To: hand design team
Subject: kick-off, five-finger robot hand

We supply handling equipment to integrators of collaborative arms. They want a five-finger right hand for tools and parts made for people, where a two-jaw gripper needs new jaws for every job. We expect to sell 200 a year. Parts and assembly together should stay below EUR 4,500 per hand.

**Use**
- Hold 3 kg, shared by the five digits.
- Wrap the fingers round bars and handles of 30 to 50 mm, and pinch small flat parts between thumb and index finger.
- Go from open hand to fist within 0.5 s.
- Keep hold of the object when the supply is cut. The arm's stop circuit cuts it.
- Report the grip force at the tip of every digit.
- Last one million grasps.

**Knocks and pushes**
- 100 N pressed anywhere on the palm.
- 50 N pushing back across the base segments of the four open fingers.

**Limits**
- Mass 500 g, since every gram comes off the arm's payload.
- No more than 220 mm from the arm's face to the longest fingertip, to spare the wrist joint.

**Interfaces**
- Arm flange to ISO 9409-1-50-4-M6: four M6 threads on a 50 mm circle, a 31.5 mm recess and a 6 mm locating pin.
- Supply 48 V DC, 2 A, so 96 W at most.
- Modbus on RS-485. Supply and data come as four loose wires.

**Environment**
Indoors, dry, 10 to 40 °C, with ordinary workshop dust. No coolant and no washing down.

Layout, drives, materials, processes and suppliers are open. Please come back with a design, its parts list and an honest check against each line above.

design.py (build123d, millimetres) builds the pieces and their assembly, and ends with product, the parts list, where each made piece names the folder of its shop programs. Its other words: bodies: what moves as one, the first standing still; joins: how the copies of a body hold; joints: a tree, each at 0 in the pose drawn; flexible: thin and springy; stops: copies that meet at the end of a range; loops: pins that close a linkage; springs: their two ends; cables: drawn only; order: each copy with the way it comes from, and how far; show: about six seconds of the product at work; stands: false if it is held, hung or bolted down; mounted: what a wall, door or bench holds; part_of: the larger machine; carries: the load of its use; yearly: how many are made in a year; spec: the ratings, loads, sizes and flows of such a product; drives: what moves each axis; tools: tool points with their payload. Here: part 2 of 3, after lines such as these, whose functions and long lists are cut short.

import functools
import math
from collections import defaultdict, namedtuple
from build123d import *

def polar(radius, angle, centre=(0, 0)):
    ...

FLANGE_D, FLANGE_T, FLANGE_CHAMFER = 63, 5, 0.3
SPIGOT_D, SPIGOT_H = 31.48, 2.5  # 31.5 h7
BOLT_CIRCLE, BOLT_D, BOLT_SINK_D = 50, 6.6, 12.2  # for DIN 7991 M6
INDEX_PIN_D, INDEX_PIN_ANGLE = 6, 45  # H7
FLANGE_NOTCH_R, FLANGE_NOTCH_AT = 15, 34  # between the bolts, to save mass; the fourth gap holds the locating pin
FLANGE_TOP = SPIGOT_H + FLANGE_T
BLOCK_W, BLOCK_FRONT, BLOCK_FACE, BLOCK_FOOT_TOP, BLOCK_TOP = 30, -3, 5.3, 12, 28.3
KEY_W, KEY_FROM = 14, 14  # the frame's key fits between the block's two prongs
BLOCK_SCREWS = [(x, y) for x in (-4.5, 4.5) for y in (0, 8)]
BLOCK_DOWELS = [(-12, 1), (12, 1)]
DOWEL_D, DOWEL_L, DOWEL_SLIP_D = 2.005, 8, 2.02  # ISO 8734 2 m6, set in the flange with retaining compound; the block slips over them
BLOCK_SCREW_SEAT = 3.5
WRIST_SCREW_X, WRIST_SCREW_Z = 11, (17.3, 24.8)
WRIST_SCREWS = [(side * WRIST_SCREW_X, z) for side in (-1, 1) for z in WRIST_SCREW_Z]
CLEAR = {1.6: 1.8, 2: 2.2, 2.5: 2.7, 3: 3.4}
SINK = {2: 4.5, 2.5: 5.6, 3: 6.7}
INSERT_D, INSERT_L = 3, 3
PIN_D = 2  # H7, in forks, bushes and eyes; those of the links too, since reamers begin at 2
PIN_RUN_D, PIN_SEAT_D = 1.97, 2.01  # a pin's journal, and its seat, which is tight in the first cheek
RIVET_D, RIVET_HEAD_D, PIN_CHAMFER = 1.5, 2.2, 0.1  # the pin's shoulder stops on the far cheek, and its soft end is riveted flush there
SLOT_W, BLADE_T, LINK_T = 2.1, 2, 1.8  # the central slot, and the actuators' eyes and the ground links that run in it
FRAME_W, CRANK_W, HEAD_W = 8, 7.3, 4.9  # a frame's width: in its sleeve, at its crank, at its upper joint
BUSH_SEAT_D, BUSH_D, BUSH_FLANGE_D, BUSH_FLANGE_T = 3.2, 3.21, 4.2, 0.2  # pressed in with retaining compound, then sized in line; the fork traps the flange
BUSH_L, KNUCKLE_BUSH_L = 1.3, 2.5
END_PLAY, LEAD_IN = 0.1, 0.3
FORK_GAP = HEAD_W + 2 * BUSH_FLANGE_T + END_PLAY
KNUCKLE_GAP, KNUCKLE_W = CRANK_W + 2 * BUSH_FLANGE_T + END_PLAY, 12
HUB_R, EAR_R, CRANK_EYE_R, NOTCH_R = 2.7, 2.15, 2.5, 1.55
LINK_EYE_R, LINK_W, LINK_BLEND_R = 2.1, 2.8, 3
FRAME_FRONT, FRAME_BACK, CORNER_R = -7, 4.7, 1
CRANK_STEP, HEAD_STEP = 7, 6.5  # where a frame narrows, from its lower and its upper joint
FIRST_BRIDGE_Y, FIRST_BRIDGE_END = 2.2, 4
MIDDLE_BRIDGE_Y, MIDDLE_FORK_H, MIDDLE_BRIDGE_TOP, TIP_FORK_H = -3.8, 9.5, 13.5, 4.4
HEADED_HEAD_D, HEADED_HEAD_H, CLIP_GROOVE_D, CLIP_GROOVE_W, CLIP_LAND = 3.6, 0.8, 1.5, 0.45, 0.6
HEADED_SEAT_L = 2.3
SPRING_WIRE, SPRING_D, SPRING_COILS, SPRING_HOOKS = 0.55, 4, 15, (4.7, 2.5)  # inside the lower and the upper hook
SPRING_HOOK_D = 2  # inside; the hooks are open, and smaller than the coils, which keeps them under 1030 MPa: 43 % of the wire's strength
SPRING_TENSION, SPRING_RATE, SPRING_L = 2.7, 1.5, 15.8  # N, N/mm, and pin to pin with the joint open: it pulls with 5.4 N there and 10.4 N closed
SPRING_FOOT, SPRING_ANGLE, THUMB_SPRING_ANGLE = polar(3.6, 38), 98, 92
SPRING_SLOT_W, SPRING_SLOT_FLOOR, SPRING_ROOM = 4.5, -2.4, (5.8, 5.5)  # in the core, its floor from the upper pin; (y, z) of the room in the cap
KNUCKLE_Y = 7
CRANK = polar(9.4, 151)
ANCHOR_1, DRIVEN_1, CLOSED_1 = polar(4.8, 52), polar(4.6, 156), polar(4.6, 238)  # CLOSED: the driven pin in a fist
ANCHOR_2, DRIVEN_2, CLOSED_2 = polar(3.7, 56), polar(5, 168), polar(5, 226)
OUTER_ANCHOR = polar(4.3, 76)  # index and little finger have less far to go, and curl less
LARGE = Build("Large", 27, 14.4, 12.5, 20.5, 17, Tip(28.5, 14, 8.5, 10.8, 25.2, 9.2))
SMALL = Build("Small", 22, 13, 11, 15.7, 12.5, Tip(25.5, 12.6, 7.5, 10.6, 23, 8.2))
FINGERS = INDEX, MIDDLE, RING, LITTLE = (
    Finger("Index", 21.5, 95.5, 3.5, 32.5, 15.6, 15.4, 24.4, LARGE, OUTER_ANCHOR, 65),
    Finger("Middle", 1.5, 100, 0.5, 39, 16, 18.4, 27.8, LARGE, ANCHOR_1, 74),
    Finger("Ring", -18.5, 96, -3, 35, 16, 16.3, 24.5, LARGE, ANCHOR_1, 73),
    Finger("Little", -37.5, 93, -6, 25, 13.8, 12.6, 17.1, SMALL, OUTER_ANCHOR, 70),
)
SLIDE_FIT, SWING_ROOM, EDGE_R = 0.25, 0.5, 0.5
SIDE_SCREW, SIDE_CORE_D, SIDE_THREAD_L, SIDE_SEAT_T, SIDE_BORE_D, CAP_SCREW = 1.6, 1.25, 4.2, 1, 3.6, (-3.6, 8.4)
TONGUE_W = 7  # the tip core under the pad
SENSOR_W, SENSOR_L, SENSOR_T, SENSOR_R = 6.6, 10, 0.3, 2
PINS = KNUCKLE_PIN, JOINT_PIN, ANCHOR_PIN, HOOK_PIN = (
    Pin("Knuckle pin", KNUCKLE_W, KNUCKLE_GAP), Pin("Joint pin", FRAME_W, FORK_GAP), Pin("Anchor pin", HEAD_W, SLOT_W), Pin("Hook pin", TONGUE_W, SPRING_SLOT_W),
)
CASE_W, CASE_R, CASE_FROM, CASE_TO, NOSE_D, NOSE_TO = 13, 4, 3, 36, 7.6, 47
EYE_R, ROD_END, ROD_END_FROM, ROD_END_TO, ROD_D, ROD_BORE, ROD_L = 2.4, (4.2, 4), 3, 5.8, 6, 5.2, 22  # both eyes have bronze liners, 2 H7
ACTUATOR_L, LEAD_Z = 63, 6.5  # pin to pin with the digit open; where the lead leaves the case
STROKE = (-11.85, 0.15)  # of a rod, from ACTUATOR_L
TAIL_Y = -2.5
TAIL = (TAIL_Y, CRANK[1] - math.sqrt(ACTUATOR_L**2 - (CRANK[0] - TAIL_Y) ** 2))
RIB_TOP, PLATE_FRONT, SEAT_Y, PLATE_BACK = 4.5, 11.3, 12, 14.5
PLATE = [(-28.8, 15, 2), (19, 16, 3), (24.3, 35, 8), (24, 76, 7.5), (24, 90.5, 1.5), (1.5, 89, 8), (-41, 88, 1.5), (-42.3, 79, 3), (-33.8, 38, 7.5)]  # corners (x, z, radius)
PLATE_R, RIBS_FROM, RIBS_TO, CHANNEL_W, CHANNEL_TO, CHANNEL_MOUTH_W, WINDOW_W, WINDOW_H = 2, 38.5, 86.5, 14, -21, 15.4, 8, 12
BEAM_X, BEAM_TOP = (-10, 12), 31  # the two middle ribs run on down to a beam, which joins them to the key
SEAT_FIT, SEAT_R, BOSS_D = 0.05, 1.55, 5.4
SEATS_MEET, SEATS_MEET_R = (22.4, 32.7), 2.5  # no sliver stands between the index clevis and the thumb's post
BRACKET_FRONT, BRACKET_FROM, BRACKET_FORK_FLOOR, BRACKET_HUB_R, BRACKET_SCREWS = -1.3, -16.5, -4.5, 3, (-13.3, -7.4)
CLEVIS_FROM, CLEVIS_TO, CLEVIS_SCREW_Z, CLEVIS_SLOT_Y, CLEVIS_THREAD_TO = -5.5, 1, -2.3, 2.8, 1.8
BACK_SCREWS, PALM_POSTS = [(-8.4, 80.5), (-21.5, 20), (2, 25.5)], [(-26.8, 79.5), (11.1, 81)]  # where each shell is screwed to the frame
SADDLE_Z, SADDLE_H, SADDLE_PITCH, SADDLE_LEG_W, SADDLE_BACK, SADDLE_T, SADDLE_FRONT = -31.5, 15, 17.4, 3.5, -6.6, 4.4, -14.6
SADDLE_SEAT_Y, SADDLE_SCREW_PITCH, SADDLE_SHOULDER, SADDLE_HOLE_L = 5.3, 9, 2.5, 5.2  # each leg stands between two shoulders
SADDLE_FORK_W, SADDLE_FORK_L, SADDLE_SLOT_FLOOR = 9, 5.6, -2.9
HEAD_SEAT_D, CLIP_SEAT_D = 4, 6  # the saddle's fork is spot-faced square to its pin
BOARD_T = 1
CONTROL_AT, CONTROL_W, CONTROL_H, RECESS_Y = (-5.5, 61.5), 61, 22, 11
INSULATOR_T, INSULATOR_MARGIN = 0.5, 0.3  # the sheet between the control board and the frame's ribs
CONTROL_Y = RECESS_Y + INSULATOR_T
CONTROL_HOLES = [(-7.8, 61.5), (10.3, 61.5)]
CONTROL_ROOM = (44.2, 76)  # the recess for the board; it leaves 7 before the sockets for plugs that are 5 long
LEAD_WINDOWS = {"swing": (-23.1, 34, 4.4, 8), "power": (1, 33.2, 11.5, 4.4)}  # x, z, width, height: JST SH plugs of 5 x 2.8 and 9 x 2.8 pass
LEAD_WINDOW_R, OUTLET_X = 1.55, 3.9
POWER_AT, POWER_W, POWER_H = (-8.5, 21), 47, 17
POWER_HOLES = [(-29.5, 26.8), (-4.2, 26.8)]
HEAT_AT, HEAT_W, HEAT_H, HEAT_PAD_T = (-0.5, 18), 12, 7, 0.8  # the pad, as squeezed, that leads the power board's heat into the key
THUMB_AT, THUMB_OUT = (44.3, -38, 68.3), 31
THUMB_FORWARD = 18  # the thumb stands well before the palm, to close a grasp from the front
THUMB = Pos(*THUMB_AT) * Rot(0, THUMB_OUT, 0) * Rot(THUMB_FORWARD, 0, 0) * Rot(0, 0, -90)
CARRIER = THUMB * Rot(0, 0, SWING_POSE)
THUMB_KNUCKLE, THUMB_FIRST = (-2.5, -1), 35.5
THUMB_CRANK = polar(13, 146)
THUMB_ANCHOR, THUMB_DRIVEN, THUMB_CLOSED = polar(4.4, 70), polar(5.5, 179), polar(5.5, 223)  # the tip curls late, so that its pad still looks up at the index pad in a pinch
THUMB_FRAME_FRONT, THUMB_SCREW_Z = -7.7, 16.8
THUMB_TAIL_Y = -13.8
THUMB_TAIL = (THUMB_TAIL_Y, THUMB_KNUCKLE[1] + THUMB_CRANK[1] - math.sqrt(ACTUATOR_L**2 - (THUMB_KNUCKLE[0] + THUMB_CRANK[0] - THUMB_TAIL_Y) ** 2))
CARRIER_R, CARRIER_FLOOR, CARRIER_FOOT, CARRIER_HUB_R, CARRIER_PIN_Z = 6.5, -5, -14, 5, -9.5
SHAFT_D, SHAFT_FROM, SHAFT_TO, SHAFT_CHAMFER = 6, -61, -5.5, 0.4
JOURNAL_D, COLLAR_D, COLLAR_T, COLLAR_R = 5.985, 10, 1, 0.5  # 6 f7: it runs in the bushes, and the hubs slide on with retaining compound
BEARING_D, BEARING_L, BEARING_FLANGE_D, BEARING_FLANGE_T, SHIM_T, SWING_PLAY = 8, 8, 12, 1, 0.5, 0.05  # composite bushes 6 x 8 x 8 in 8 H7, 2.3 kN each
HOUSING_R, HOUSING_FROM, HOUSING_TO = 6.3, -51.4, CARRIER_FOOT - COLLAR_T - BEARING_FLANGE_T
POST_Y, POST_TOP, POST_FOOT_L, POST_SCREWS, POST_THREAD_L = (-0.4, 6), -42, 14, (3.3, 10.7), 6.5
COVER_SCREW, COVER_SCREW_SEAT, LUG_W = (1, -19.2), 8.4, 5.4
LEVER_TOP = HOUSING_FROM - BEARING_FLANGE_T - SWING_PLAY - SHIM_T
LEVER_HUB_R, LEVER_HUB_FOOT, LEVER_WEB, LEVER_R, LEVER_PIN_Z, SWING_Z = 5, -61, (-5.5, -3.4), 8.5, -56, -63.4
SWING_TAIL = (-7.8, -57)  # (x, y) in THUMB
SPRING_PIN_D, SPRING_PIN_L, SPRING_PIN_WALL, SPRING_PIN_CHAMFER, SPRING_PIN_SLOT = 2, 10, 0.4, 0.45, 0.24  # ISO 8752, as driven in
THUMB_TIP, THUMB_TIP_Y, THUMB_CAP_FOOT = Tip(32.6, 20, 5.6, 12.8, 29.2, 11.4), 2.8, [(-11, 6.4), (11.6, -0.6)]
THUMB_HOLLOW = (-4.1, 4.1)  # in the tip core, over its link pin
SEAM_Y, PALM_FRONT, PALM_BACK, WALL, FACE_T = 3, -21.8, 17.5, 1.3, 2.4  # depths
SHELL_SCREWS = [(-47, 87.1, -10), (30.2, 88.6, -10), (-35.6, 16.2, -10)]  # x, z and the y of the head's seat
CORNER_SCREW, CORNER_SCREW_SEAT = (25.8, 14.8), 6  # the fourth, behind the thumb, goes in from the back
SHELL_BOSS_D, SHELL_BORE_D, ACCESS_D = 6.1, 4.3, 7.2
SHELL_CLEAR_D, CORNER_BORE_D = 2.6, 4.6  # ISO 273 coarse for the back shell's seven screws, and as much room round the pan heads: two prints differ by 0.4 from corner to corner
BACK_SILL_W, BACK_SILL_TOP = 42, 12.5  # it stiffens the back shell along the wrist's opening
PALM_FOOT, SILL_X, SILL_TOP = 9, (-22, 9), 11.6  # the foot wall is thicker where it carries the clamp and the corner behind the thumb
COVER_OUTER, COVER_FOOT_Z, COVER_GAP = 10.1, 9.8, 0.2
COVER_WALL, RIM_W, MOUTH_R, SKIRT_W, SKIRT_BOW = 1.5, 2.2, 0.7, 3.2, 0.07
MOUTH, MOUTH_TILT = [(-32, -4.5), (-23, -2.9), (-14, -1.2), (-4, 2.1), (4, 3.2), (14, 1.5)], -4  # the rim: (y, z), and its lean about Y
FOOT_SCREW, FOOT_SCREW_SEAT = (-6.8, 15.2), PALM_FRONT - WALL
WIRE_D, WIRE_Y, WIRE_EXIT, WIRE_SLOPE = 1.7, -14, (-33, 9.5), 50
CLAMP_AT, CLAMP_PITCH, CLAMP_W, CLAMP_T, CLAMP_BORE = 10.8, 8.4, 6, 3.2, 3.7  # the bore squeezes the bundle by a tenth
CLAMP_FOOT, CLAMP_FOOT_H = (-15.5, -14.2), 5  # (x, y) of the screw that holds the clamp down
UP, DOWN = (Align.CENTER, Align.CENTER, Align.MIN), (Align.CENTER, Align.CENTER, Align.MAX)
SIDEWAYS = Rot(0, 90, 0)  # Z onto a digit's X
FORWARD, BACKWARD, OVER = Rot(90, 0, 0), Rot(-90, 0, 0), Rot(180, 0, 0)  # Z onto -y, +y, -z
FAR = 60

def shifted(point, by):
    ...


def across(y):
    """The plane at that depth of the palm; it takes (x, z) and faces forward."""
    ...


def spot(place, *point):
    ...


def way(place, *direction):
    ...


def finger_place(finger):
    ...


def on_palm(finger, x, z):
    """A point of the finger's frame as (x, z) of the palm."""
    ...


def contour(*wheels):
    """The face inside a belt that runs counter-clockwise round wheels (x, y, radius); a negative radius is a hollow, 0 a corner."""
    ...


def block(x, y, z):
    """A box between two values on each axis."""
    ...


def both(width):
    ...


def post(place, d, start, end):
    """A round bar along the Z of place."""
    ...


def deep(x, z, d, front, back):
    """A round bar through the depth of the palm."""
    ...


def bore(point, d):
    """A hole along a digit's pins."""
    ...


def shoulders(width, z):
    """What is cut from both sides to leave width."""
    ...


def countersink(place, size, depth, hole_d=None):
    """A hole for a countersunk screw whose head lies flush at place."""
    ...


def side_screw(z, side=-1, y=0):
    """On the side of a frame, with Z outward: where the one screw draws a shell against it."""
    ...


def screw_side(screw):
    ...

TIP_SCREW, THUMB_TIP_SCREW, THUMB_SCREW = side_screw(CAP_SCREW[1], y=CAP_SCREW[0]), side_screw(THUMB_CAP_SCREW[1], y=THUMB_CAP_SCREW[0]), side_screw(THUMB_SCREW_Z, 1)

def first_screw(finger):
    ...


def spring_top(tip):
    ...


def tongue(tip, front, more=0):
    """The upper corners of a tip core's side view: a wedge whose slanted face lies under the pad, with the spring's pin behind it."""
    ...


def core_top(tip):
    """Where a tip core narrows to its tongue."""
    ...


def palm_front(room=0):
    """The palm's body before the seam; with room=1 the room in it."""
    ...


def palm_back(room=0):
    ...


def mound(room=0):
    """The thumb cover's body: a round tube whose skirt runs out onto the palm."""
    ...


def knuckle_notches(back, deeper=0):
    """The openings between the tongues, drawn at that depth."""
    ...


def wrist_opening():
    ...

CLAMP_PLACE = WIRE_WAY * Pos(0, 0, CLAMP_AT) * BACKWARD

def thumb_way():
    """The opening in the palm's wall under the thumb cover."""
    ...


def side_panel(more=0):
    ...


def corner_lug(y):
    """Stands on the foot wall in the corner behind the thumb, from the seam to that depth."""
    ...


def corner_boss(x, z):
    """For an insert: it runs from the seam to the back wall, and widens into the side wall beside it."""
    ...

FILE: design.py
def make_back_shell():
    with BuildPart() as shell:
        add(palm_back())
        add(palm_back(room=1), mode=Mode.SUBTRACT)
        add((palm_front() & side_panel()) - palm_front(room=1.3) - thumb_way())
        add([deep(x, z, SHELL_BOSS_D, PLATE_BACK, PALM_BACK - WALL / 2) for x, z in BACK_SCREWS])
        extrude(knuckle_notches(PLATE_BACK), amount=FAR, dir=(0, -1, 0), mode=Mode.SUBTRACT)
        add(wrist_opening(), mode=Mode.SUBTRACT)
        add([countersink(Pos(x, PALM_BACK, z) * BACKWARD, 2, PALM_BACK - PLATE_BACK + 0.1, SHELL_CLEAR_D) for x, z in BACK_SCREWS], mode=Mode.SUBTRACT)
        with BuildSketch(across(PLATE_BACK)):  # the way to the wrist's screws
            with Locations(*[(x, sum(WRIST_SCREW_Z) / 2) for x in both(2 * WRIST_SCREW_X)]):
                SlotCenterToCenter(WRIST_SCREW_Z[1] - WRIST_SCREW_Z[0], ACCESS_D, rotation=90)
        extrude(amount=-FAR, mode=Mode.SUBTRACT)
        add(deep(*CORNER_SCREW, CORNER_BORE_D, CORNER_SCREW_SEAT, FAR), mode=Mode.SUBTRACT)
        add(corner_lug(CORNER_SCREW_SEAT) - deep(*CORNER_SCREW, SHELL_CLEAR_D, -FAR, FAR))
        add([corner_boss(x, z) for x, z, _ in SHELL_SCREWS])
        add(block(both(BACK_SILL_W), (PLATE_FRONT + SWING_ROOM, FAR), (0, BACK_SILL_TOP)) & palm_back(room=0.5))
    return shell.part


COVER_SCREW_PLACE = THUMB * Pos(COVER_SCREW_SEAT, *COVER_SCREW) * SIDEWAYS


def make_thumb_cover():
    with BuildPart() as cover:
        add(mound())
        with BuildSketch(Plane(THUMB * Rot(0, MOUTH_TILT, 0) * Plane.YZ.location)):
            with BuildLine():
                Spline(*MOUTH)
                Polyline(MOUTH[-1], (MOUTH[-1][0], FAR), (MOUTH[0][0], FAR), MOUTH[0])
            make_face()
        extrude(amount=FAR, both=True, mode=Mode.SUBTRACT)
        fillet(cover.faces().filter_by(GeomType.EXTRUSION).edges(), MOUTH_R)
        add(Pos(COVER_GAP, 0, 0) * palm_front(), mode=Mode.SUBTRACT)
        add(block((-FAR, FAR), (-FAR, FAR), (-FAR, COVER_FOOT_Z)), mode=Mode.SUBTRACT)
        with BuildPart(mode=Mode.SUBTRACT):
            add(mound(room=1))
            add([post(COVER_SCREW_PLACE, SHELL_BORE_D + 2.2, 0, 10), deep(*FOOT_SCREW, SHELL_BOSS_D + 1, -FAR, FAR)], mode=Mode.SUBTRACT)
            add(block((-FAR, FAR), (-FAR, FAR), (-FAR, COVER_FOOT_Z + WALL)), mode=Mode.SUBTRACT)
        add(block((-FAR, 24), (PALM_FRONT, FAR), (-FAR, 2 * COVER_FOOT_Z)), mode=Mode.SUBTRACT)  # under the palm's rounded foot
        add([post(COVER_SCREW_PLACE, CLEAR[2], -1, 5), post(COVER_SCREW_PLACE, SHELL_BORE_D, WALL, FAR)], mode=Mode.SUBTRACT)
        add([deep(*FOOT_SCREW, CLEAR[2], -FAR, FAR), deep(*FOOT_SCREW, SHELL_BORE_D, -FAR, FOOT_SCREW_SEAT)], mode=Mode.SUBTRACT)
    return cover.part


def clamp_half(hole_d):
    with BuildPart() as half:
        with BuildSketch():
            SlotCenterToCenter(CLAMP_PITCH, CLAMP_W)
        extrude(amount=CLAMP_T)
        add(post(FORWARD, CLAMP_BORE, -FAR, FAR), mode=Mode.SUBTRACT)
        with GridLocations(CLAMP_PITCH, 0, 2, 1):
            Hole(hole_d / 2)
    return half.part


def make_cable_clamp():
    """With its base it grips the wires behind their plug; a pull on them goes into the palm shell's rib."""
    return clamp_half(CLEAR[2])


def make_clamp_base():
    """The lower half, with a foot that is screwed to the palm shell's sill."""
    foot = (CLAMP_PLACE * OVER).inverse() * Pos(*CLAMP_FOOT, SILL_TOP)
    with BuildPart() as base:
        add(clamp_half(INSERT_D))
        with BuildSketch(Plane(foot)):
            Circle(SHELL_BOSS_D / 2)
            with Locations((0, WIRE_Y - CLAMP_FOOT[1] - 0.3)):
                Rectangle(CLAMP_FOOT_H, CLAMP_T - 0.6, align=(Align.MAX, Align.MAX))
            Circle(INSERT_D / 2, mode=Mode.SUBTRACT)
        extrude(amount=CLAMP_FOOT_H)
    return base.part


# ================================================================ Frames, cores and links of the digits
def eye_hole(point):
    return bore(point, PIN_D)


def rivet_hole(point, pin, side=-1):
    """Reamed in the cheek on that side, where the pin goes in; drilled and countersunk in the other."""
    far = Pos(-side * pin.length / 2, *point) * Rot(0, -side * 90, 0)
    return post(far, PIN_D, -FAR, -pin.length / 2) + post(far, RIVET_D, -pin.length / 2, 0) + lead_in(far, RIVET_D, (RIVET_HEAD_D - RIVET_D) / 2)


def side_thread(screw, depth=FRAME_W / 2):
    return post(screw, SIDE_SCREW, -depth, 1)


def lead_in(place, d, size=LEAD_IN):
    """The chamfer at the mouth of a bore that opens along the Z of place."""
    return Solid.make_cone(d / 2 - 0.1, d / 2 + size + 0.1, size + 0.2, Plane(place * Pos(0, 0, -size - 0.1)))


def first_bridge(length):
    """(y, z) spans of the web that ties a first frame's cheeks together."""
    return (FIRST_BRIDGE_Y, FAR), (length / 2 + 1, length - FIRST_BRIDGE_END)


def ear(pin, length):
    """The wheel round a pin behind a frame's upper joint, flush with its back."""
    return *shifted(pin, (0, length)), FRAME_BACK - pin[0]


def first_frame(length, screw, anchor, crank=CRANK, closed=CLOSED_1, ear_pin=ANCHOR_2, front=FRAME_FRONT):
    """Two cheeks with the crank below and an ear above. The notch behind the knuckle lands on the link's anchor pin: the stop of an open digit."""
    top, step = (0, length), max(CRANK_STEP, crank[1] + CRANK_EYE_R + 0.2)
    stop = polar(NOTCH_R - PIN_RUN_D / 2, math.degrees(math.atan2(-anchor[0], anchor[1])), anchor)
    with BuildPart() as frame:
        with BuildSketch(Plane.YZ):
            add(contour(
                (0, 0, HUB_R), (*stop, -NOTCH_R), (FRAME_BACK - CORNER_R, CRANK_STEP + 0.5, CORNER_R), ear(ear_pin, length), (*top, HUB_R),
                (*shifted(closed, top), -NOTCH_R), (front + CORNER_R, length - HEAD_STEP - 1.5, CORNER_R),
                (front - 2, crank[1] + 5.5 + 1.5 * (front - crank[0]), -2), (*crank, CRANK_EYE_R), (crank[0] + 2.1, crank[1] - 4.1, -NOTCH_R),
            ))
        extrude(amount=FRAME_W / 2, both=True)
        add(shoulders(CRANK_W, (-FAR, step)) + shoulders(HEAD_W, (length - HEAD_STEP, FAR)), mode=Mode.SUBTRACT)
        add(block(both(SLOT_W), (-FAR, FAR), (-FAR, FAR)) - block(both(SLOT_W), *first_bridge(length)), mode=Mode.SUBTRACT)
        add([bore((0, 0), BUSH_SEAT_D), bore(top, BUSH_SEAT_D), eye_hole(crank), rivet_hole(shifted(ear_pin, top), ANCHOR_PIN, screw_side(screw)), side_thread(screw)], mode=Mode.SUBTRACT)
    return frame.part


def make_index_frame():
    return first_frame(INDEX.first, first_screw(INDEX), INDEX.anchor)


def make_middle_frame():
    return first_frame(MIDDLE.first, first_screw(MIDDLE), MIDDLE.anchor)


def make_ring_frame():
    return first_frame(RING.first, first_screw(RING), RING.anchor)


def make_little_frame():
    return first_frame(LITTLE.first, first_screw(LITTLE), LITTLE.anchor)


def make_thumb_frame():
    return first_frame(THUMB_FIRST, THUMB_SCREW, THUMB_ANCHOR, THUMB_CRANK, THUMB_CLOSED, SPRING_FOOT, THUMB_FRAME_FRONT)


MIDDLE_BRIDGE = (-FAR, MIDDLE_BRIDGE_Y), (MIDDLE_FORK_H, MIDDLE_BRIDGE_TOP)


def middle_frame(build):
    """A wide fork below, two narrow cheeks with the spring's ear above, and a web on the palm side."""
    top, neck = (0, build.middle), build.middle - HEAD_STEP
    with BuildPart() as frame:
        with BuildSketch(Plane.YZ):
            add(contour(
                (0, 0, HUB_R), (FRAME_BACK - CORNER_R, 5, CORNER_R), ear(SPRING_FOOT, build.middle), (*top, HUB_R),
                (*shifted(CLOSED_2, top), -NOTCH_R), (FRAME_FRONT + CORNER_R, neck - 0.5, CORNER_R),
                (FRAME_FRONT + CORNER_R, MIDDLE_FORK_H - 1, CORNER_R), (*DRIVEN_1, EAR_R),
            ))
        extrude(amount=FRAME_W / 2, both=True)
        add(shoulders(HEAD_W, (neck, FAR)), mode=Mode.SUBTRACT)
        add(block(both(FORK_GAP), (-FAR, FAR), (-FAR, MIDDLE_FORK_H)), mode=Mode.SUBTRACT)
        add(block(both(SLOT_W), (-FAR, FAR), (-FAR, FAR)) - block(both(SLOT_W), *MIDDLE_BRIDGE), mode=Mode.SUBTRACT)
        add([rivet_hole((0, 0), JOINT_PIN), rivet_hole(DRIVEN_1, JOINT_PIN), rivet_hole(shifted(SPRING_FOOT, top), ANCHOR_PIN)], mode=Mode.SUBTRACT)
        add([bore(top, BUSH_SEAT_D), side_thread(side_screw(build.screw_z))], mode=Mode.SUBTRACT)
    return frame.part


def make_large_middle_frame():
    return middle_frame(LARGE)


def make_small_middle_frame():
    return middle_frame(SMALL)


def tip_core(tip, driven, front, screw, hollow=()):
    """A fork, and a tongue whose slanted face carries the force sensor; the spring lies in a slot of its back."""
    with BuildPart() as core:
        with BuildSketch(Plane.YZ):
            add(contour((0, 0, HUB_R), (FRAME_BACK - CORNER_R, TIP_FORK_H, CORNER_R), *tongue(tip, front), *hollow, (*driven, driven[0] - front)))
        extrude(amount=FRAME_W / 2, both=True)
        add(shoulders(TONGUE_W, (core_top(tip), FAR)) + [block(both(FORK_GAP), (-FAR, FAR), (-FAR, TIP_FORK_H))], mode=Mode.SUBTRACT)
        add(block(both(SPRING_SLOT_W), (spring_top(tip)[0] + SPRING_SLOT_FLOOR, FAR), (-FAR, FAR)), mode=Mode.SUBTRACT)
        add([rivet_hole((0, 0), JOINT_PIN), rivet_hole(driven, JOINT_PIN), rivet_hole(spring_top(tip), HOOK_PIN)], mode=Mode.SUBTRACT)
        add([post(screw, SIDE_CORE_D, -FAR, 0), side_thread(screw, SIDE_THREAD_L)], mode=Mode.SUBTRACT)
    return core.part


def make_large_core():
    return tip_core(LARGE.tip, DRIVEN_2, FRAME_FRONT, TIP_SCREW)


def make_small_core():
    return tip_core(SMALL.tip, DRIVEN_2, FRAME_FRONT, TIP_SCREW)


def make_thumb_core():
    hollow = [(THUMB_FRAME_FRONT + CORNER_R, THUMB_HOLLOW[1] + 3.5, CORNER_R), (*THUMB_HOLLOW, -NOTCH_R)]
    return tip_core(THUMB_TIP, THUMB_DRIVEN, THUMB_FRAME_FRONT, THUMB_TIP_SCREW, hollow)


def link_length(length, anchor, driven):
    return math.dist(anchor, shifted(driven, (0, length)))


LINKS = {
    **{f"{f.name} link": link_length(f.first, f.anchor, DRIVEN_1) for f in FINGERS},
    **{f"{b.name} tip link": link_length(b.middle, ANCHOR_2, DRIVEN_2) for b in (LARGE, SMALL)},
    "Thumb link": link_length(THUMB_FIRST, THUMB_ANCHOR, THUMB_DRIVEN),
}


def link(name):
    """Lies flat on z = 0, from its anchor eye along x."""
    length, waist = LINKS[name], LINK_W / 2 + LINK_BLEND_R
    run = math.sqrt((LINK_EYE_R + LINK_BLEND_R + 0.02) ** 2 - waist**2)
    with BuildPart() as bar:
        with BuildSketch():
            add(contour((0, 0, LINK_EYE_R), (run, -waist, -LINK_BLEND_R), (length - run, -waist, -LINK_BLEND_R), (length, 0, LINK_EYE_R), (length - run, waist, -LINK_BLEND_R), (run, waist, -LINK_BLEND_R)))
        extrude(amount=LINK_T)
        with Locations((0, 0), (length, 0)):
            Hole(PIN_D / 2)
    return bar.part


def make_index_link():
    return link("Index link")


def make_middle_link():
    return link("Middle link")


def make_ring_link():
    return link("Ring link")


def make_little_link():
    return link("Little link")


def make_large_tip_link():
    return link("Large tip link")


def make_small_tip_link():
    return link("Small tip link")


def make_thumb_link():
    return link("Thumb link")


FOOT_Y = SEAT_Y - KNUCKLE_Y  # the frame's seats, seen from a knuckle


def knuckle_bracket(anchor, *top):
    """top: the wheels of its side view between its back and its hub."""
    with BuildPart() as bracket:
        with BuildSketch(Plane.YZ):
            add(contour(
                (BRACKET_FRONT + CORNER_R, BRACKET_FROM + CORNER_R, CORNER_R), (FOOT_Y, BRACKET_FROM, 0), *top,
                (0, 0, BRACKET_HUB_R), (BRACKET_FRONT - BRACKET_HUB_R, BRACKET_FORK_FLOOR - 1, -BRACKET_HUB_R),
            ))
        extrude(amount=KNUCKLE_W / 2, both=True)
        add(block(both(KNUCKLE_GAP), (-FAR, FAR), (BRACKET_FORK_FLOOR, FAR)), mode=Mode.SUBTRACT)
        add([rivet_hole(point, KNUCKLE_PIN, 1) for point in ((0, 0), anchor)] + [deep(0, z, 2.5, -FAR, FAR) for z in BRACKET_SCREWS], mode=Mode.SUBTRACT)
    return bracket.part


def make_knuckle_bracket():
    return knuckle_bracket(ANCHOR_1, (*ANCHOR_1, FOOT_Y - ANCHOR_1[0]))


def make_outer_bracket():
    return knuckle_bracket(OUTER_ANCHOR, (FOOT_Y - EAR_R, 2, EAR_R), (*OUTER_ANCHOR, EAR_R))

def make_tail_clevis():
    foot = FOOT_Y - TAIL_Y
    with BuildPart() as clevis:
        with BuildSketch(Plane.YZ):
            add(contour((foot, CLEVIS_FROM, 0), (foot, CLEVIS_TO, 0), (0, 0, CRANK_EYE_R), (CLEVIS_SLOT_Y + CORNER_R, CLEVIS_FROM + CORNER_R, CORNER_R)))
        extrude(amount=CRANK_W / 2, both=True)
        add(block(both(SLOT_W), (-FAR, CLEVIS_SLOT_Y), (-FAR, FAR)), mode=Mode.SUBTRACT)
        add([eye_hole((0, 0)), deep(0, CLEVIS_SCREW_Z, 2.5, CLEVIS_THREAD_TO, FAR)], mode=Mode.SUBTRACT)
    return clevis.part


def flanged_bush(length):
    with BuildPart() as bush:
        Cylinder(BUSH_D / 2, length, align=DOWN)
        chamfer(bush.edges().group_by(Axis.Z)[0], 0.15)
        Cylinder(BUSH_FLANGE_D / 2, BUSH_FLANGE_T, align=UP)
        Hole(PIN_D / 2)
    return bush.part


def make_bush():
    return flanged_bush(BUSH_L)


def make_knuckle_bush():
    return flanged_bush(KNUCKLE_BUSH_L)


CLIP_AT = CRANK_W + END_PLAY  # the groove of a headed pin, from under its head


def make_headed_pin():
    with BuildPart() as pin:
        Cylinder(PIN_RUN_D / 2, CLIP_AT + CLIP_GROOVE_W + CLIP_LAND, align=DOWN)
        Cylinder(HEADED_HEAD_D / 2, HEADED_HEAD_H, align=UP)
        chamfer(pin.edges().group_by(Axis.Z)[0] + pin.edges().group_by(Axis.Z)[-1], 0.2)
        Cylinder(PIN_SEAT_D / 2, HEADED_SEAT_L, align=DOWN)
        with BuildSketch(Plane.XY.offset(-CLIP_AT)):  # for DIN 6799 1.5
            Circle(PIN_D)
            Circle(CLIP_GROOVE_D / 2, mode=Mode.SUBTRACT)
        extrude(amount=-CLIP_GROOVE_W, mode=Mode.SUBTRACT)
    return pin.part


def cheek(pin):
    return (pin.length - pin.gap) / 2


def pin_body(pin):
    """Seat and journal, from z = 0 down to the shoulder."""
    with BuildPart(mode=Mode.PRIVATE) as body:
        Cylinder(PIN_RUN_D / 2, pin.length - cheek(pin), align=DOWN)
        chamfer(body.edges().group_by(Axis.Z)[0], PIN_CHAMFER)
        Cylinder(PIN_SEAT_D / 2, cheek(pin) - END_PLAY, align=DOWN)
    return body.part


def riveted_pin(pin):
    """As it is set: shoulder and head clamp the far cheek alone, so riveting does not close the fork."""
    with BuildPart() as rivet:
        add(pin_body(pin))
        with Locations((0, 0, -pin.length)):
            Cylinder(RIVET_D / 2, cheek(pin), align=UP)
            Cone(RIVET_HEAD_D / 2, RIVET_D / 2, (RIVET_HEAD_D - RIVET_D) / 2, align=UP)
    return rivet.part


def make_knuckle_pin():
    return riveted_pin(KNUCKLE_PIN)


def make_joint_pin():
    return riveted_pin(JOINT_PIN)


def make_anchor_pin():
    return riveted_pin(ANCHOR_PIN)


def make_hook_pin():
    return riveted_pin(HOOK_PIN)


# ================================================================ The thumb's swing
def make_thumb_carrier():
    anchor = shifted(THUMB_KNUCKLE, THUMB_ANCHOR)
    with BuildPart() as carrier:
        with BuildSketch(Plane.YZ):
            add(contour((CARRIER_HUB_R, CARRIER_FOOT, 0), (CARRIER_HUB_R - CORNER_R, 0, CORNER_R), (*THUMB_KNUCKLE, CARRIER_R), (-CARRIER_HUB_R, CARRIER_FOOT, 0)))
        extrude(amount=KNUCKLE_W / 2, both=True)
        add(block(both(KNUCKLE_GAP), (-FAR, FAR), (CARRIER_FLOOR, FAR)), mode=Mode.SUBTRACT)
        add([rivet_hole(THUMB_KNUCKLE, KNUCKLE_PIN, 1), rivet_hole(anchor, KNUCKLE_PIN, 1), eye_hole((0, CARRIER_PIN_Z)), post(Pos(), SHAFT_D, -FAR, 0)], mode=Mode.SUBTRACT)
        add(lead_in(Pos(0, 0, CARRIER_FOOT) * OVER, SHAFT_D, COLLAR_R), mode=Mode.SUBTRACT)
    return carrier.part


def make_swing_shaft():
    with BuildPart() as shaft:
        with Locations((0, 0, SHAFT_FROM)):
            Cylinder(JOURNAL_D / 2, SHAFT_TO - SHAFT_FROM, align=UP)
        chamfer(shaft.edges().filter_by(GeomType.CIRCLE), SHAFT_CHAMFER)
        with Locations((0, 0, CARRIER_FOOT)):  # the collar stops the shaft on the upper bush, and the carrier on the shaft
            Cylinder(COLLAR_D / 2, COLLAR_T, align=DOWN)
        fillet(shaft.edges().filter_by(GeomType.CIRCLE).filter_by_position(Axis.Z, CARRIER_FOOT - COLLAR_T - 0.1, CARRIER_FOOT + 0.1).group_by(SortBy.RADIUS)[0], COLLAR_R)
        add([eye_hole((0, CARRIER_PIN_Z)), eye_hole((0, LEVER_PIN_Z))], mode=Mode.SUBTRACT)
    return shaft.part


LEVER_ARM_FLOOR = THUMB_TAIL[1] - CRANK_EYE_R
LEVER_FORK = SWING_Z - CRANK_W / 2, SWING_Z + CRANK_W / 2


def make_swing_lever():
    """A hub with two forks: one takes the bending actuator's tail, the other the swing actuator's rod."""
    with BuildPart() as lever:
        with BuildSketch(Plane.XY.offset(LEVER_FORK[0])):
            add(contour((-LEVER_R, 0, EAR_R), (-5.1, -2.5, -NOTCH_R), (LEVER_WEB[1], -1, 0), (LEVER_WEB[1], 2.7, 0)))
        extrude(amount=CRANK_W)
        with BuildSketch(Plane.XY.offset(LEVER_HUB_FOOT)):
            Circle(LEVER_HUB_R)
        extrude(amount=LEVER_TOP - LEVER_HUB_FOOT)
        with BuildSketch(Plane.XY.offset(LEVER_ARM_FLOOR)) as arm:
            Rectangle(CRANK_W, CRANK_EYE_R - THUMB_TAIL_Y, align=(Align.CENTER, Align.MAX))
            fillet(arm.vertices().group_by(Axis.Y)[0], 0.5)
        extrude(amount=2 * CRANK_EYE_R)
        add(block((-FAR, LEVER_WEB[0]), (-FAR, FAR), (SWING_Z - SLOT_W / 2, SWING_Z + SLOT_W / 2)), mode=Mode.SUBTRACT)
        with BuildSketch(Plane.XY.offset(LEVER_TOP)):
            SlotCenterPoint((0, THUMB_TAIL_Y - 2), (0, THUMB_TAIL_Y + EYE_R), SLOT_W)
        extrude(amount=-FAR, mode=Mode.SUBTRACT)
        add([post(Pos(), SHAFT_D, -2 * FAR, 0), post(Pos(-LEVER_R, 0, 0), PIN_D, -2 * FAR, 0), eye_hole(THUMB_TAIL), eye_hole((0, LEVER_PIN_Z))], mode=Mode.SUBTRACT)
        add(lead_in(Pos(0, 0, LEVER_TOP), SHAFT_D), mode=Mode.SUBTRACT)
    return lever.part


# the housing's post runs straight back to the palm frame: POST stands on its upper edge there, with Z into the frame and X down its foot
POST_LENGTH = SEAT_Y - spot(THUMB, -HOUSING_R, 0, POST_TOP).Y
POST = Pos(-HOUSING_R, sum(POST_Y) / 2, POST_TOP) * Rot(0, -90 - THUMB_FORWARD, 0) * Rot(0, 0, 180) * Pos(0, 0, POST_LENGTH)


def make_thumb_housing():
    on_post = lambda down, back: tuple(spot(POST, down, 0, back))[::2]
    with BuildPart() as housing:
        with BuildSketch(Plane.XY.offset(HOUSING_FROM)):
            Circle(HOUSING_R)
            with Locations((0, COVER_SCREW[0])):
                Rectangle(COVER_SCREW_SEAT, LUG_W, align=(Align.MIN, Align.CENTER))
        extrude(amount=HOUSING_TO - HOUSING_FROM)
        with BuildSketch(Plane.XZ.offset(-POST_Y[1])):
            Polygon(on_post(0, 0), on_post(POST_FOOT_L, 0), on_post(POST_FOOT_L, -4), (-LEVER_R, HOUSING_FROM), (0, HOUSING_FROM), (0, POST_TOP), (-HOUSING_R, POST_TOP), align=None)
        extrude(amount=POST_Y[1] - POST_Y[0], dir=(0, -1, 0))
        add([post(Pos(), BEARING_D, -FAR, 0), post(Pos(0, *COVER_SCREW) * SIDEWAYS, 2, 0, FAR)], mode=Mode.SUBTRACT)
        add([post(POST * Pos(down, 0, 0), d, -depth, 1) for down in POST_SCREWS for d, depth in ((2.5, POST_THREAD_L), (2.05, POST_THREAD_L + 0.9))], mode=Mode.SUBTRACT)
        add([lead_in(Pos(0, 0, HOUSING_TO), BEARING_D), lead_in(Pos(0, 0, HOUSING_FROM) * OVER, BEARING_D)], mode=Mode.SUBTRACT)
    return housing.part


SADDLE = finger_place(LITTLE) * Pos(0, -KNUCKLE_Y, SADDLE_Z)
SADDLE_HOLES = [(x, z) for x in both(SADDLE_PITCH) for z in both(SADDLE_SCREW_PITCH)]
SWING_PIN = spot(SADDLE.inverse() * THUMB, *SWING_TAIL, SWING_Z)
SADDLE_FORK = SADDLE.inverse() * THUMB * Pos(*SWING_TAIL, SWING_Z)  # on the tail pin, with the axes of THUMB


def make_swing_saddle():
    """Straddles the little finger's actuator and holds the swing actuator's tail before it."""
    fork = Pos(SWING_PIN.X, SWING_PIN.Z) * Rot(0, 0, LITTLE.fan - THUMB_OUT)
    on_fork = lambda x, z: tuple(spot(fork, x, z, 0))[:2]
    outer, half, arm_top = (SADDLE_PITCH + SADDLE_LEG_W) / 2, SADDLE_FORK_W / 2, -SADDLE_H / 2
    with BuildPart() as saddle:
        with BuildSketch(across(SADDLE_SEAT_Y)):
            RectangleRounded(2 * outer, SADDLE_H, CORNER_R)
        extrude(amount=SADDLE_SEAT_Y - SADDLE_BACK + SADDLE_T)
        add(block(both(SADDLE_PITCH - SADDLE_LEG_W), (SADDLE_BACK, FAR), (-FAR, FAR)), mode=Mode.SUBTRACT)
        with BuildSketch(across(SADDLE_BACK)):
            heel, neck = on_fork(-SADDLE_FORK_L, -half), on_fork(-EYE_R, half)
            Polygon(heel, on_fork(EYE_R, -half), on_fork(EYE_R, half), neck, (neck[0], arm_top), (1.5 - outer, arm_top), (1.5 - outer, heel[1] + 2), align=None)
        extrude(amount=SADDLE_BACK - SADDLE_FRONT)
        with BuildSketch(across(SADDLE_BACK)):  # the cutter's radius between fork and bridge
            along = (on_fork(0, half + NOTCH_R)[1] + NOTCH_R - arm_top) / math.sin(math.radians(THUMB_OUT - LITTLE.fan))
            centre = on_fork(along, half + NOTCH_R)
            Polygon(neck, on_fork(along, half), centre, (centre[0], arm_top), (neck[0], arm_top), align=None)
            with Locations(centre):
                Circle(NOTCH_R, mode=Mode.SUBTRACT)
        extrude(amount=SADDLE_T)
        add(SADDLE_FORK * block(both(20), (SADDLE_SLOT_FLOOR, 10), both(SLOT_W)), mode=Mode.SUBTRACT)
        add([post(SADDLE_FORK, HEAD_SEAT_D, CRANK_W / 2, FAR), post(SADDLE_FORK, CLIP_SEAT_D, -FAR, -CRANK_W / 2)], mode=Mode.SUBTRACT)
        add([post(SADDLE_FORK, PIN_D, -half, half)] + [deep(x, z, CLEAR[1.6], -FAR, FAR) for x, z in SADDLE_HOLES], mode=Mode.SUBTRACT)
    return saddle.part


# ================================================================ Flange, wrist block and palm frame
def make_wrist_flange():
    with BuildPart() as flange:
        Cylinder(SPIGOT_D / 2, SPIGOT_H, align=UP)
        with Locations((0, 0, SPIGOT_H)):
            Cylinder(FLANGE_D / 2, FLANGE_T, align=UP)
        rims = flange.edges().filter_by(GeomType.CIRCLE)
        chamfer(rims.group_by(Axis.Z)[0] + rims.group_by(SortBy.RADIUS)[-1], FLANGE_CHAMFER)
        with Locations((0, 0, FLANGE_TOP)):
            with PolarLocations(BOLT_CIRCLE / 2, 4):
                CounterSinkHole(BOLT_D / 2, BOLT_SINK_D / 2, counter_sink_angle=90)
            with Locations(polar(BOLT_CIRCLE / 2, INDEX_PIN_ANGLE)):
                Hole(INDEX_PIN_D / 2)
            with Locations(*[polar(FLANGE_NOTCH_AT, INDEX_PIN_ANGLE + turn) for turn in (90, 180, 270)]):
                Hole(FLANGE_NOTCH_R)
            with Locations(*BLOCK_DOWELS):
                Hole(PIN_D / 2)
        with Locations(*[Pos(x, y, 0) * Rot(180, 0, 0) for x, y in BLOCK_SCREWS]):
            CounterBoreHole(CLEAR[3] / 2, 3, BLOCK_SCREW_SEAT)
    return flange.part


def make_wrist_block():
    """A foot with two prongs: their flanks and tops locate the frame, and two rows of screws take its moment."""
    with BuildPart() as wrist:
        with BuildSketch(across(PLATE_FRONT)) as prongs:
            with Locations((0, FLANGE_TOP)):
                Rectangle(BLOCK_W, BLOCK_TOP - FLANGE_TOP, align=(Align.CENTER, Align.MIN))
            with Locations((0, BLOCK_FOOT_TOP)):
                RectangleRounded(KEY_W + SEAT_FIT, FAR, SEAT_R, align=(Align.CENTER, Align.MIN), mode=Mode.SUBTRACT)
            fillet(prongs.vertices().group_by(Axis.Y)[-1], PLATE_R)
        extrude(amount=PLATE_FRONT - BLOCK_FRONT)
        add(block(both(FAR), (-FAR, BLOCK_FACE), (BLOCK_FOOT_TOP, FAR)), mode=Mode.SUBTRACT)
        add([post(Pos(x, y, 0), 3, 0, FAR) for x, y in BLOCK_SCREWS] + [post(Pos(x, y, 0), DOWEL_SLIP_D, 0, FAR) for x, y in BLOCK_DOWELS], mode=Mode.SUBTRACT)
        add([deep(x, z, 3, -FAR, FAR) for x, z in WRIST_SCREWS], mode=Mode.SUBTRACT)
    return wrist.part


def on_plate(place):
    """A place in the palm as a place in a sketch across it."""
    x = way(place, 1, 0, 0)
    return Pos(place.position.X, place.position.Z) * Rot(0, 0, math.degrees(math.atan2(x.Z, x.X)))


SADDLE_SCREWS = [on_palm(LITTLE, x, SADDLE_Z + z) for x, z in SADDLE_HOLES]
HOUSING_SCREWS = [tuple(spot(THUMB * POST, down, 0, 0))[::2] for down in POST_SCREWS]
FINGER_SCREWS = {f: [on_palm(f, 0, z) for z in (*BRACKET_SCREWS, TAIL[1] + CLEVIS_SCREW_Z)] for f in FINGERS}


def make_palm_frame():
    """A plate with ribs between the actuators, seats for all that stands on it, a key for the wrist, and a recess behind for the control board."""
    fingers, foot, saddle = {f: on_plate(finger_place(f)) for f in FINGERS}, on_plate(THUMB * POST), on_plate(SADDLE)
    with BuildPart() as frame:
        with BuildSketch(across(PLATE_BACK)):
            add(contour(*PLATE))
        extrude(amount=PLATE_BACK - PLATE_FRONT)
        with BuildSketch(across(PLATE_FRONT)):  # ribs and rails
            add(contour(*PLATE))
            corners = [(-FAR, RIBS_FROM), (BEAM_X[0], RIBS_FROM), (BEAM_X[0], BEAM_TOP), (BEAM_X[1], BEAM_TOP), (BEAM_X[1], RIBS_FROM), (FAR, RIBS_FROM)]
            Polygon(*corners, (FAR, RIBS_TO), (-FAR, RIBS_TO - 4), align=None, mode=Mode.INTERSECT)
            with Locations(saddle * Pos(-SADDLE_PITCH / 2, 0)):  # the outer rail is wider under the saddle
                RectangleRounded(SADDLE_LEG_W + 0.5, SADDLE_H + 2 * SADDLE_SHOULDER, CORNER_R)
            flank = [(CHANNEL_W / 2, TAIL[1] - 14), (CHANNEL_W / 2, CHANNEL_TO), (CHANNEL_MOUTH_W / 2, BRACKET_FROM), (CHANNEL_MOUTH_W / 2, 0)]
            with Locations(*fingers.values()):
                Polygon(*flank, *[(-x, z) for x, z in reversed(flank)], align=None, mode=Mode.SUBTRACT)
        extrude(amount=PLATE_FRONT - RIB_TOP)
        with BuildSketch(across(PLATE_FRONT)):  # the key and its beam, behind the power board
            with Locations((0, KEY_FROM)):
                RectangleRounded(KEY_W, BEAM_TOP - KEY_FROM, CORNER_R, align=(Align.CENTER, Align.MIN))
            with Locations((BEAM_X[0], BLOCK_TOP)):
                Rectangle(BEAM_X[1] - BEAM_X[0], BEAM_TOP - BLOCK_TOP, align=(Align.MIN, Align.MIN))
        extrude(amount=PLATE_FRONT - RIB_TOP - HEAT_PAD_T)
        add(block(BEAM_X, (RIB_TOP, RIB_TOP + HEAT_PAD_T), (BEAM_TOP, RIBS_FROM)), mode=Mode.SUBTRACT)
        add([deep(x, z, BOSS_D, RIB_TOP, PLATE_FRONT) for x, z in POWER_HOLES])
        with BuildSketch(across(SADDLE_SEAT_Y)):  # the saddle's seat
            with Locations(saddle):
                Rectangle(SADDLE_PITCH + 2 * SADDLE_LEG_W, SADDLE_H + SEAT_FIT)
        extrude(amount=SADDLE_SEAT_Y - RIB_TOP, mode=Mode.SUBTRACT)
        with BuildSketch(across(SEAT_Y)):  # seats
            for place in fingers.values():
                with Locations(place * Pos(0, BRACKET_FROM)):
                    RectangleRounded(KNUCKLE_W + 2 * SEAT_R, 20, SEAT_R, align=(Align.CENTER, Align.MIN))
                with Locations(place * Pos(0, TAIL[1] + (CLEVIS_FROM + CLEVIS_TO) / 2)):
                    RectangleRounded(CRANK_W + 2 * SEAT_R, CLEVIS_TO - CLEVIS_FROM + SEAT_FIT, SEAT_R)
            with Locations(foot * Pos(POST_FOOT_L / 2, 0)):
                RectangleRounded(POST_FOOT_L + 2 * SEAT_R, POST_Y[1] - POST_Y[0] + SEAT_FIT, SEAT_R)
            with Locations(SEATS_MEET):
                Circle(SEATS_MEET_R)
        extrude(amount=SEAT_Y - PLATE_FRONT, mode=Mode.SUBTRACT)
        with BuildSketch(across(RECESS_Y)):  # the board's recess
            with Locations((CONTROL_AT[0], sum(CONTROL_ROOM) / 2)):
                RectangleRounded(CONTROL_W + 1, CONTROL_ROOM[1] - CONTROL_ROOM[0], PLATE_R)
        extrude(amount=RECESS_Y - PLATE_BACK, mode=Mode.SUBTRACT)
        with BuildSketch(across(PLATE_BACK)):  # ways for the leads
            for finger, place in fingers.items():
                with Locations(place * Pos(0, TAIL[1] + LEAD_Z - 2)):
                    RectangleRounded(WINDOW_W, WINDOW_H, PLATE_R, align=(Align.CENTER, Align.MIN))
            for x, z, width, height in LEAD_WINDOWS.values():  # their edges are rounded in the tumbler
                with Locations((x, z)):
                    RectangleRounded(width, height, LEAD_WINDOW_R)
        extrude(amount=PLATE_BACK - PLATE_FRONT, mode=Mode.SUBTRACT)
        sunk = [(point, 2.5) for point in HOUSING_SCREWS + sum(FINGER_SCREWS.values(), [])] + [(point, 3) for point in WRIST_SCREWS] + [(point, 2) for point in PALM_POSTS]
        add([countersink(Pos(x, PLATE_BACK, z) * BACKWARD, size, PLATE_BACK - RIB_TOP) for (x, z), size in sunk], mode=Mode.SUBTRACT)
        tapped = [(point, 1.6) for point in CONTROL_HOLES] + [(point, 2) for point in BACK_SCREWS]
        add([deep(x, z, size, -FAR, FAR) for (x, z), size in tapped], mode=Mode.SUBTRACT)
        for points, face, end in ((POWER_HOLES, RIB_TOP, FAR), (SADDLE_SCREWS, SADDLE_SEAT_Y, SADDLE_SEAT_Y + SADDLE_HOLE_L)):
            add([deep(x, z, d, -FAR, to) for x, z in points for d, to in ((SIDE_CORE_D, end), (1.6, face + SIDE_THREAD_L))], mode=Mode.SUBTRACT)
    return frame.part


# ================================================================ Boards
CONTROL_PLACE = Pos(CONTROL_AT[0], CONTROL_Y, CONTROL_AT[1]) * BACKWARD * Rot(0, 0, 180)  # parts toward the back
POWER_PLACE = Pos(POWER_AT[0], RIB_TOP, POWER_AT[1]) * FORWARD  # parts toward the palm


def on_board(place, x, z):
    """(x, z) of the palm in a board's own plane."""
    return tuple(spot(place.inverse(), x, 0, z))[:2]


def bare_board(place, width, height, holes, thickness=BOARD_T, margin=0):
    with BuildPart() as board:
        with BuildSketch():
            RectangleRounded(width + 2 * margin, height + 2 * margin, CORNER_R + margin)
            with Locations(*[on_board(place, x, z) for x, z in holes]):
                Circle(CLEAR[1.6] / 2, mode=Mode.SUBTRACT)
        extrude(amount=thickness)
    return board.part


def make_control_board():
    return bare_board(CONTROL_PLACE, CONTROL_W, CONTROL_H, CONTROL_HOLES)


def make_board_insulator():
    """Keeps the control board's vias and tracks off the frame's ribs."""
    return bare_board(CONTROL_PLACE, CONTROL_W, CONTROL_H, CONTROL_HOLES, INSULATOR_T, INSULATOR_MARGIN)


def make_power_board():
    return bare_board(POWER_PLACE, POWER_W, POWER_H, POWER_HOLES)


# ================================================================ Bought parts
def eye_blade(reach):
    """An actuator's eye at the origin, on a blade that runs to z = reach."""
    with BuildPart() as blade:
        Cylinder(EYE_R, BLADE_T, rotation=(0, 90, 0))
        add(block(both(BLADE_T), both(1.6 * EYE_R), sorted((0, reach))))
        add(eye_hole((0, 0)), mode=Mode.SUBTRACT)
    return blade.part


def make_actuator_case():
    """Motor and reducer fill the body as far as the drawn-in rod, with driver and position sensor in its corners; the lead screw reaches into the nose."""
    with BuildPart() as case:
        with BuildSketch(Plane.XY.offset(CASE_FROM)):
            RectangleRounded(CASE_W, CASE_W, CASE_R)
        extrude(amount=CASE_TO - CASE_FROM)
        chamfer(case.edges().group_by(Axis.Z)[-1], 0.8)
        add([post(Pos(), NOSE_D, CASE_TO, NOSE_TO), eye_blade(CASE_FROM)])
        add(post(Pos(), ROD_D + 0.06, ACTUATOR_L + STROKE[0] - ROD_L - 0.1, NOSE_TO), mode=Mode.SUBTRACT)
    return case.part


def make_actuator_rod():
    with BuildPart() as rod:
        add([eye_blade(-ROD_END_FROM), block(*map(both, ROD_END), (-ROD_END_TO, -ROD_END_FROM)), post(Pos(), ROD_D, -ROD_L, -ROD_END_TO)])
        add(post(Pos(), ROD_BORE, -ROD_L, -ROD_END_TO - 1), mode=Mode.SUBTRACT)
    return rod.part


def make_tip_spring():
    """As fitted, from its lower pin along z."""
    radius = (SPRING_HOOK_D + SPRING_WIRE) / 2
    bow = (SPRING_HOOK_D - PIN_RUN_D) / 2  # from a pin's centre to its hook's
    start, end = SPRING_HOOKS[0] - PIN_D / 2, SPRING_L - SPRING_HOOKS[1] + PIN_D / 2
    with BuildPart() as spring:
        add(ring(SPRING_D - 2 * SPRING_WIRE - 0.1, SPRING_D + 0.1, start, end))
        for root, centre, turn in ((start, bow, -180), (end, SPRING_L - bow, 180)):
            with BuildSketch(Plane((0, radius, centre))) as wire:
                Circle(SPRING_WIRE / 2)
            extrude(amount=root - centre)
            revolve(wire.sketch, Axis((0, 0, centre), (math.copysign(1, turn), 0, 0)), abs(turn))
    return spring.part


def make_force_sensor():
    with BuildPart() as film:
        with BuildSketch():
            RectangleRounded(SENSOR_W, SENSOR_L, SENSOR_R)
        extrude(amount=SENSOR_T)
    return film.part


def shank(d, length):
    with BuildPart() as thread:
        Cylinder(d / 2, length, align=DOWN)
        chamfer(thread.edges().group_by(Axis.Z)[0], 0.12 * d)
    return thread.part


def pan_screw(d, length, head_d, head_h):
    with BuildPart() as screw:
        Cylinder(head_d / 2, head_h, align=UP)
        fillet(screw.edges().group_by(Axis.Z)[-1], head_h / 2)
        with BuildSketch(Plane.XY.offset(head_h)):  # cross recess
            Rectangle(head_d / 2, head_d / 8)
            Rectangle(head_d / 8, head_d / 2)
        extrude(amount=-0.6 * head_h, mode=Mode.SUBTRACT)
        add(shank(d, length))
    return screw.part


def socket_screw(d, length, key, head_d=None):
    """Countersunk, unless a cap head's diameter is given."""
    with BuildPart() as screw:
        add(shank(d, length))
        if head_d:
            Cylinder(head_d / 2, d, align=UP)
        else:
            Cone(d / 2, SINK[d] / 2, (SINK[d] - d) / 2, align=DOWN)
        with BuildSketch(Plane.XY.offset(d if head_d else 0)):
            RegularPolygon(key / 2, 6, major_radius=False)
        extrude(amount=-0.44 * d, mode=Mode.SUBTRACT)
    return screw.part


def make_dowel():
    with BuildPart() as pin:
        Cylinder(DOWEL_D / 2, DOWEL_L, align=UP)
        chamfer(pin.edges().filter_by(GeomType.CIRCLE), 0.2)
    return pin.part


def ring(inner, outer, low, high):
    with BuildPart() as tube:
        with BuildSketch(Plane.XY.offset(low)):
            Circle(outer / 2)
            Circle(inner / 2, mode=Mode.SUBTRACT)
        extrude(amount=high - low)
    return tube.part


def make_spring_pin_pin():
    with BuildPart() as pin:
        with Locations((0, 0, -SPRING_PIN_L / 2)):
            Cylinder(SPRING_PIN_D / 2, SPRING_PIN_L)
            chamfer(pin.edges().filter_by(GeomType.CIRCLE), SPRING_PIN_CHAMFER, 0.5 * SPRING_PIN_WALL)
            Cylinder(SPRING_PIN_D / 2 - SPRING_PIN_WALL, SPRING_PIN_L, mode=Mode.SUBTRACT)
        with Locations((0, -SPRING_PIN_D / 2, -SPRING_PIN_L / 2)):
            Box(SPRING_PIN_SLOT, SPRING_PIN_D, SPRING_PIN_L, mode=Mode.SUBTRACT)
    return pin.part


def make_heat_pad():
    with BuildPart() as pad:
        Box(HEAT_W, HEAT_H, HEAT_PAD_T, align=UP)
    return pad.part


def make_e_clip():
    with BuildPart() as clip:
        add(ring(CLIP_GROOVE_D, 4, 0, 0.4))
        with BuildSketch():
            Polygon((0, -0.64), (0.6, -0.64), (2.2, -1.2), (2.2, 1.2), (0.6, 0.64), (0, 0.64), align=None)
        extrude(amount=0.4, mode=Mode.SUBTRACT)
    return clip.part


def make_swing_bush():
    """Its flange seats on z = 0."""
    with BuildPart() as bush:
        add([ring(SHAFT_D, BEARING_D, BEARING_FLANGE_T - BEARING_L, 0), ring(SHAFT_D, BEARING_FLANGE_D, 0, BEARING_FLANGE_T)])
        chamfer(bush.edges().group_by(Axis.Z)[0].sort_by(SortBy.RADIUS)[-1], 0.3)
        fillet(bush.edges().group_by(Axis.Z)[-1].sort_by(SortBy.RADIUS)[0], 0.9 * BEARING_FLANGE_T)
    return bush.part


# ================================================================ Where every copy stands, what holds it, and the order of assembly
PLACES, BODIES = defaultdict(list), defaultdict(list, palm=[])
JOINS, JOINTS, STOPS, LOOPS, SPRINGS, DRIVES, TOOLS = [], [], [], [], [], [], []
PAYLOAD = 3  # kg, shared by the five digits


def numbers(vector):
    return [round(v, 7) for v in vector]


def copy(piece, body, place):
    PLACES[piece].append(place)
    BODIES[body].append(f"{piece}-{len(PLACES[piece])}")
    return BODIES[body][-1]


def put(copies, place=Pos(), direction=None, travel=15):
    step = {"put": [copies] if isinstance(copies, str) else list(copies)}
    return step | {"from": numbers(way(place, *direction)), "travel": travel} if direction else step


def fit(piece, body, place, direction=(0, 0, 1), travel=15, join=None):
    """Places a copy and gives the step that brings it in along one of its own axes."""
    name = copy(piece, body, place)
    if join:
        JOINS.append([name, *join])
    return put(name, place, direction, travel)


def named(step):
    return step["put"][0]


def toward(start, end):
    """In a digit's frame: on start, with Z toward end."""
    return Pos(0, *start) * Rot(math.degrees(math.atan2(start[0] - end[0], end[1] - start[1])), 0, 0)


def follows(angle, length, anchor, driven):
    """The angle of the next joint that a crossed link gives when the joint before it bends by angle."""
    y, z = shifted(polar(math.hypot(*anchor), math.degrees(math.atan2(anchor[1], anchor[0])) - angle), (0, -length))
    span, radius = math.hypot(y, z), math.hypot(*driven)
    opening = math.acos((span**2 + radius**2 - link_length(length, anchor, driven) ** 2) / (2 * span * radius))
    return math.degrees(math.atan2(z, y) - opening - math.atan2(driven[1], driven[0])) % 360


def turned(point, angle):
    return polar(math.hypot(*point), math.degrees(math.atan2(point[1], point[0])) + angle)


def swept(pivot, drawn, path):
    """The range of a bar on a pivot whose far end, drawn at one point, runs through others; rounded outward."""
    bearing = lambda point: math.degrees(math.atan2(point[1] - pivot[1], point[0] - pivot[0]))
    angles = [(bearing(point) - bearing(drawn) + 180) % 360 - 180 for point in path]
    return min(angles) - 0.1, max(angles) + 0.1


def hinge(name, on, moves, place, span, axis=(1, 0, 0)):
    JOINTS.append({"name": name, "type": "hinge", "on": on, "moves": moves, "at": numbers(place.position), "axis": numbers(way(place, *axis)), "range": [round(v, 1) for v in span]})


def close_loop(first, second, place):
    LOOPS.append({"between": [first, second], "at": numbers(place.position), "axis": numbers(way(place, 1, 0, 0))})


def rivet(pin, body, holder, place, side=-1):
    """Along the X of place: pushed in from that side, and riveted on the other."""
    return fit(pin.name, body, place * Pos(side * pin.length / 2, 0, 0) * Rot(0, side * 90, 0), join=(holder, "stake"))


def cross_pin(hub, z):
    """Through a hub and the swing shaft, with its slot in the line of the load."""
    return fit("Spring pin", "thumb carrier", CARRIER * Pos(SPRING_PIN_L / 2, 0, z) * SIDEWAYS, join=(hub, "press"))


def headed_pin(body, holder, place, clocked=90):
    head = place * Pos(CRANK_W / 2, 0, 0) * SIDEWAYS
    step = fit("Headed pin", body, head, join=(holder, "press"))
    return [step, fit("E-clip", body, head * Pos(0, 0, -CLIP_AT - CLIP_GROOVE_W + 0.02) * Rot(0, 0, clocked), (-1, 0, 0), 5, (named(step), "snap"))]


def knuckle_pins(joint, body, holder, frame, place, anchor):
    """The pivot, and the link's anchor, on which the frame stops."""
    steps = [rivet(KNUCKLE_PIN, body, holder, place * Pos(0, *point), 1) for point in ((0, 0), anchor)]
    STOPS.append({"joint": joint, "at": 0, "between": [frame, named(steps[1])]})
    return steps


def sprung_tip(on, frame, body, core, place, tip, driven, side=-1):
    """The spring is pinned to the frame, the core goes over it, and the last pin stretches it."""
    foot, top = place * Pos(0, *SPRING_FOOT), place * Pos(0, *spring_top(tip))
    spring = fit("Tip spring", body, place * toward(SPRING_FOOT, spring_top(tip)))
    SPRINGS.append({"copy": named(spring), "from": [on, numbers(foot.position)], "to": [body, numbers(top.position)]})
    return [
        spring, rivet(ANCHOR_PIN, on, frame, foot, side), put(f"@{body}", place, (0, 0, 1), 25),
        rivet(JOINT_PIN, body, core, place), rivet(JOINT_PIN, body, core, place * Pos(0, *driven)), rivet(HOOK_PIN, body, core, top),
    ]


def bushed_frame(piece, body, place, length, knuckle=True):
    """A frame with a pair of bushes at its upper joint and, if it has one, at its knuckle; built aside."""
    frame, seats = copy(piece, body, place), [("Knuckle bush", 0, CRANK_W)] * knuckle + [("Bush", length, HEAD_W)]
    bushes = [fit(bush, body, place * Pos(side * width / 2, 0, z) * Rot(0, side * 90, 0), travel=4, join=(frame, "press")) for bush, z, width in seats for side in (-1, 1)]
    return frame, {"group": body, "steps": [put(frame), *bushes]}

def shell(piece, body, place, screw):
    return [fit(piece, body, place, travel=90), fit("Screw M1.6x3", body, place * screw * Pos(0, 0, SIDE_SEAT_T))]
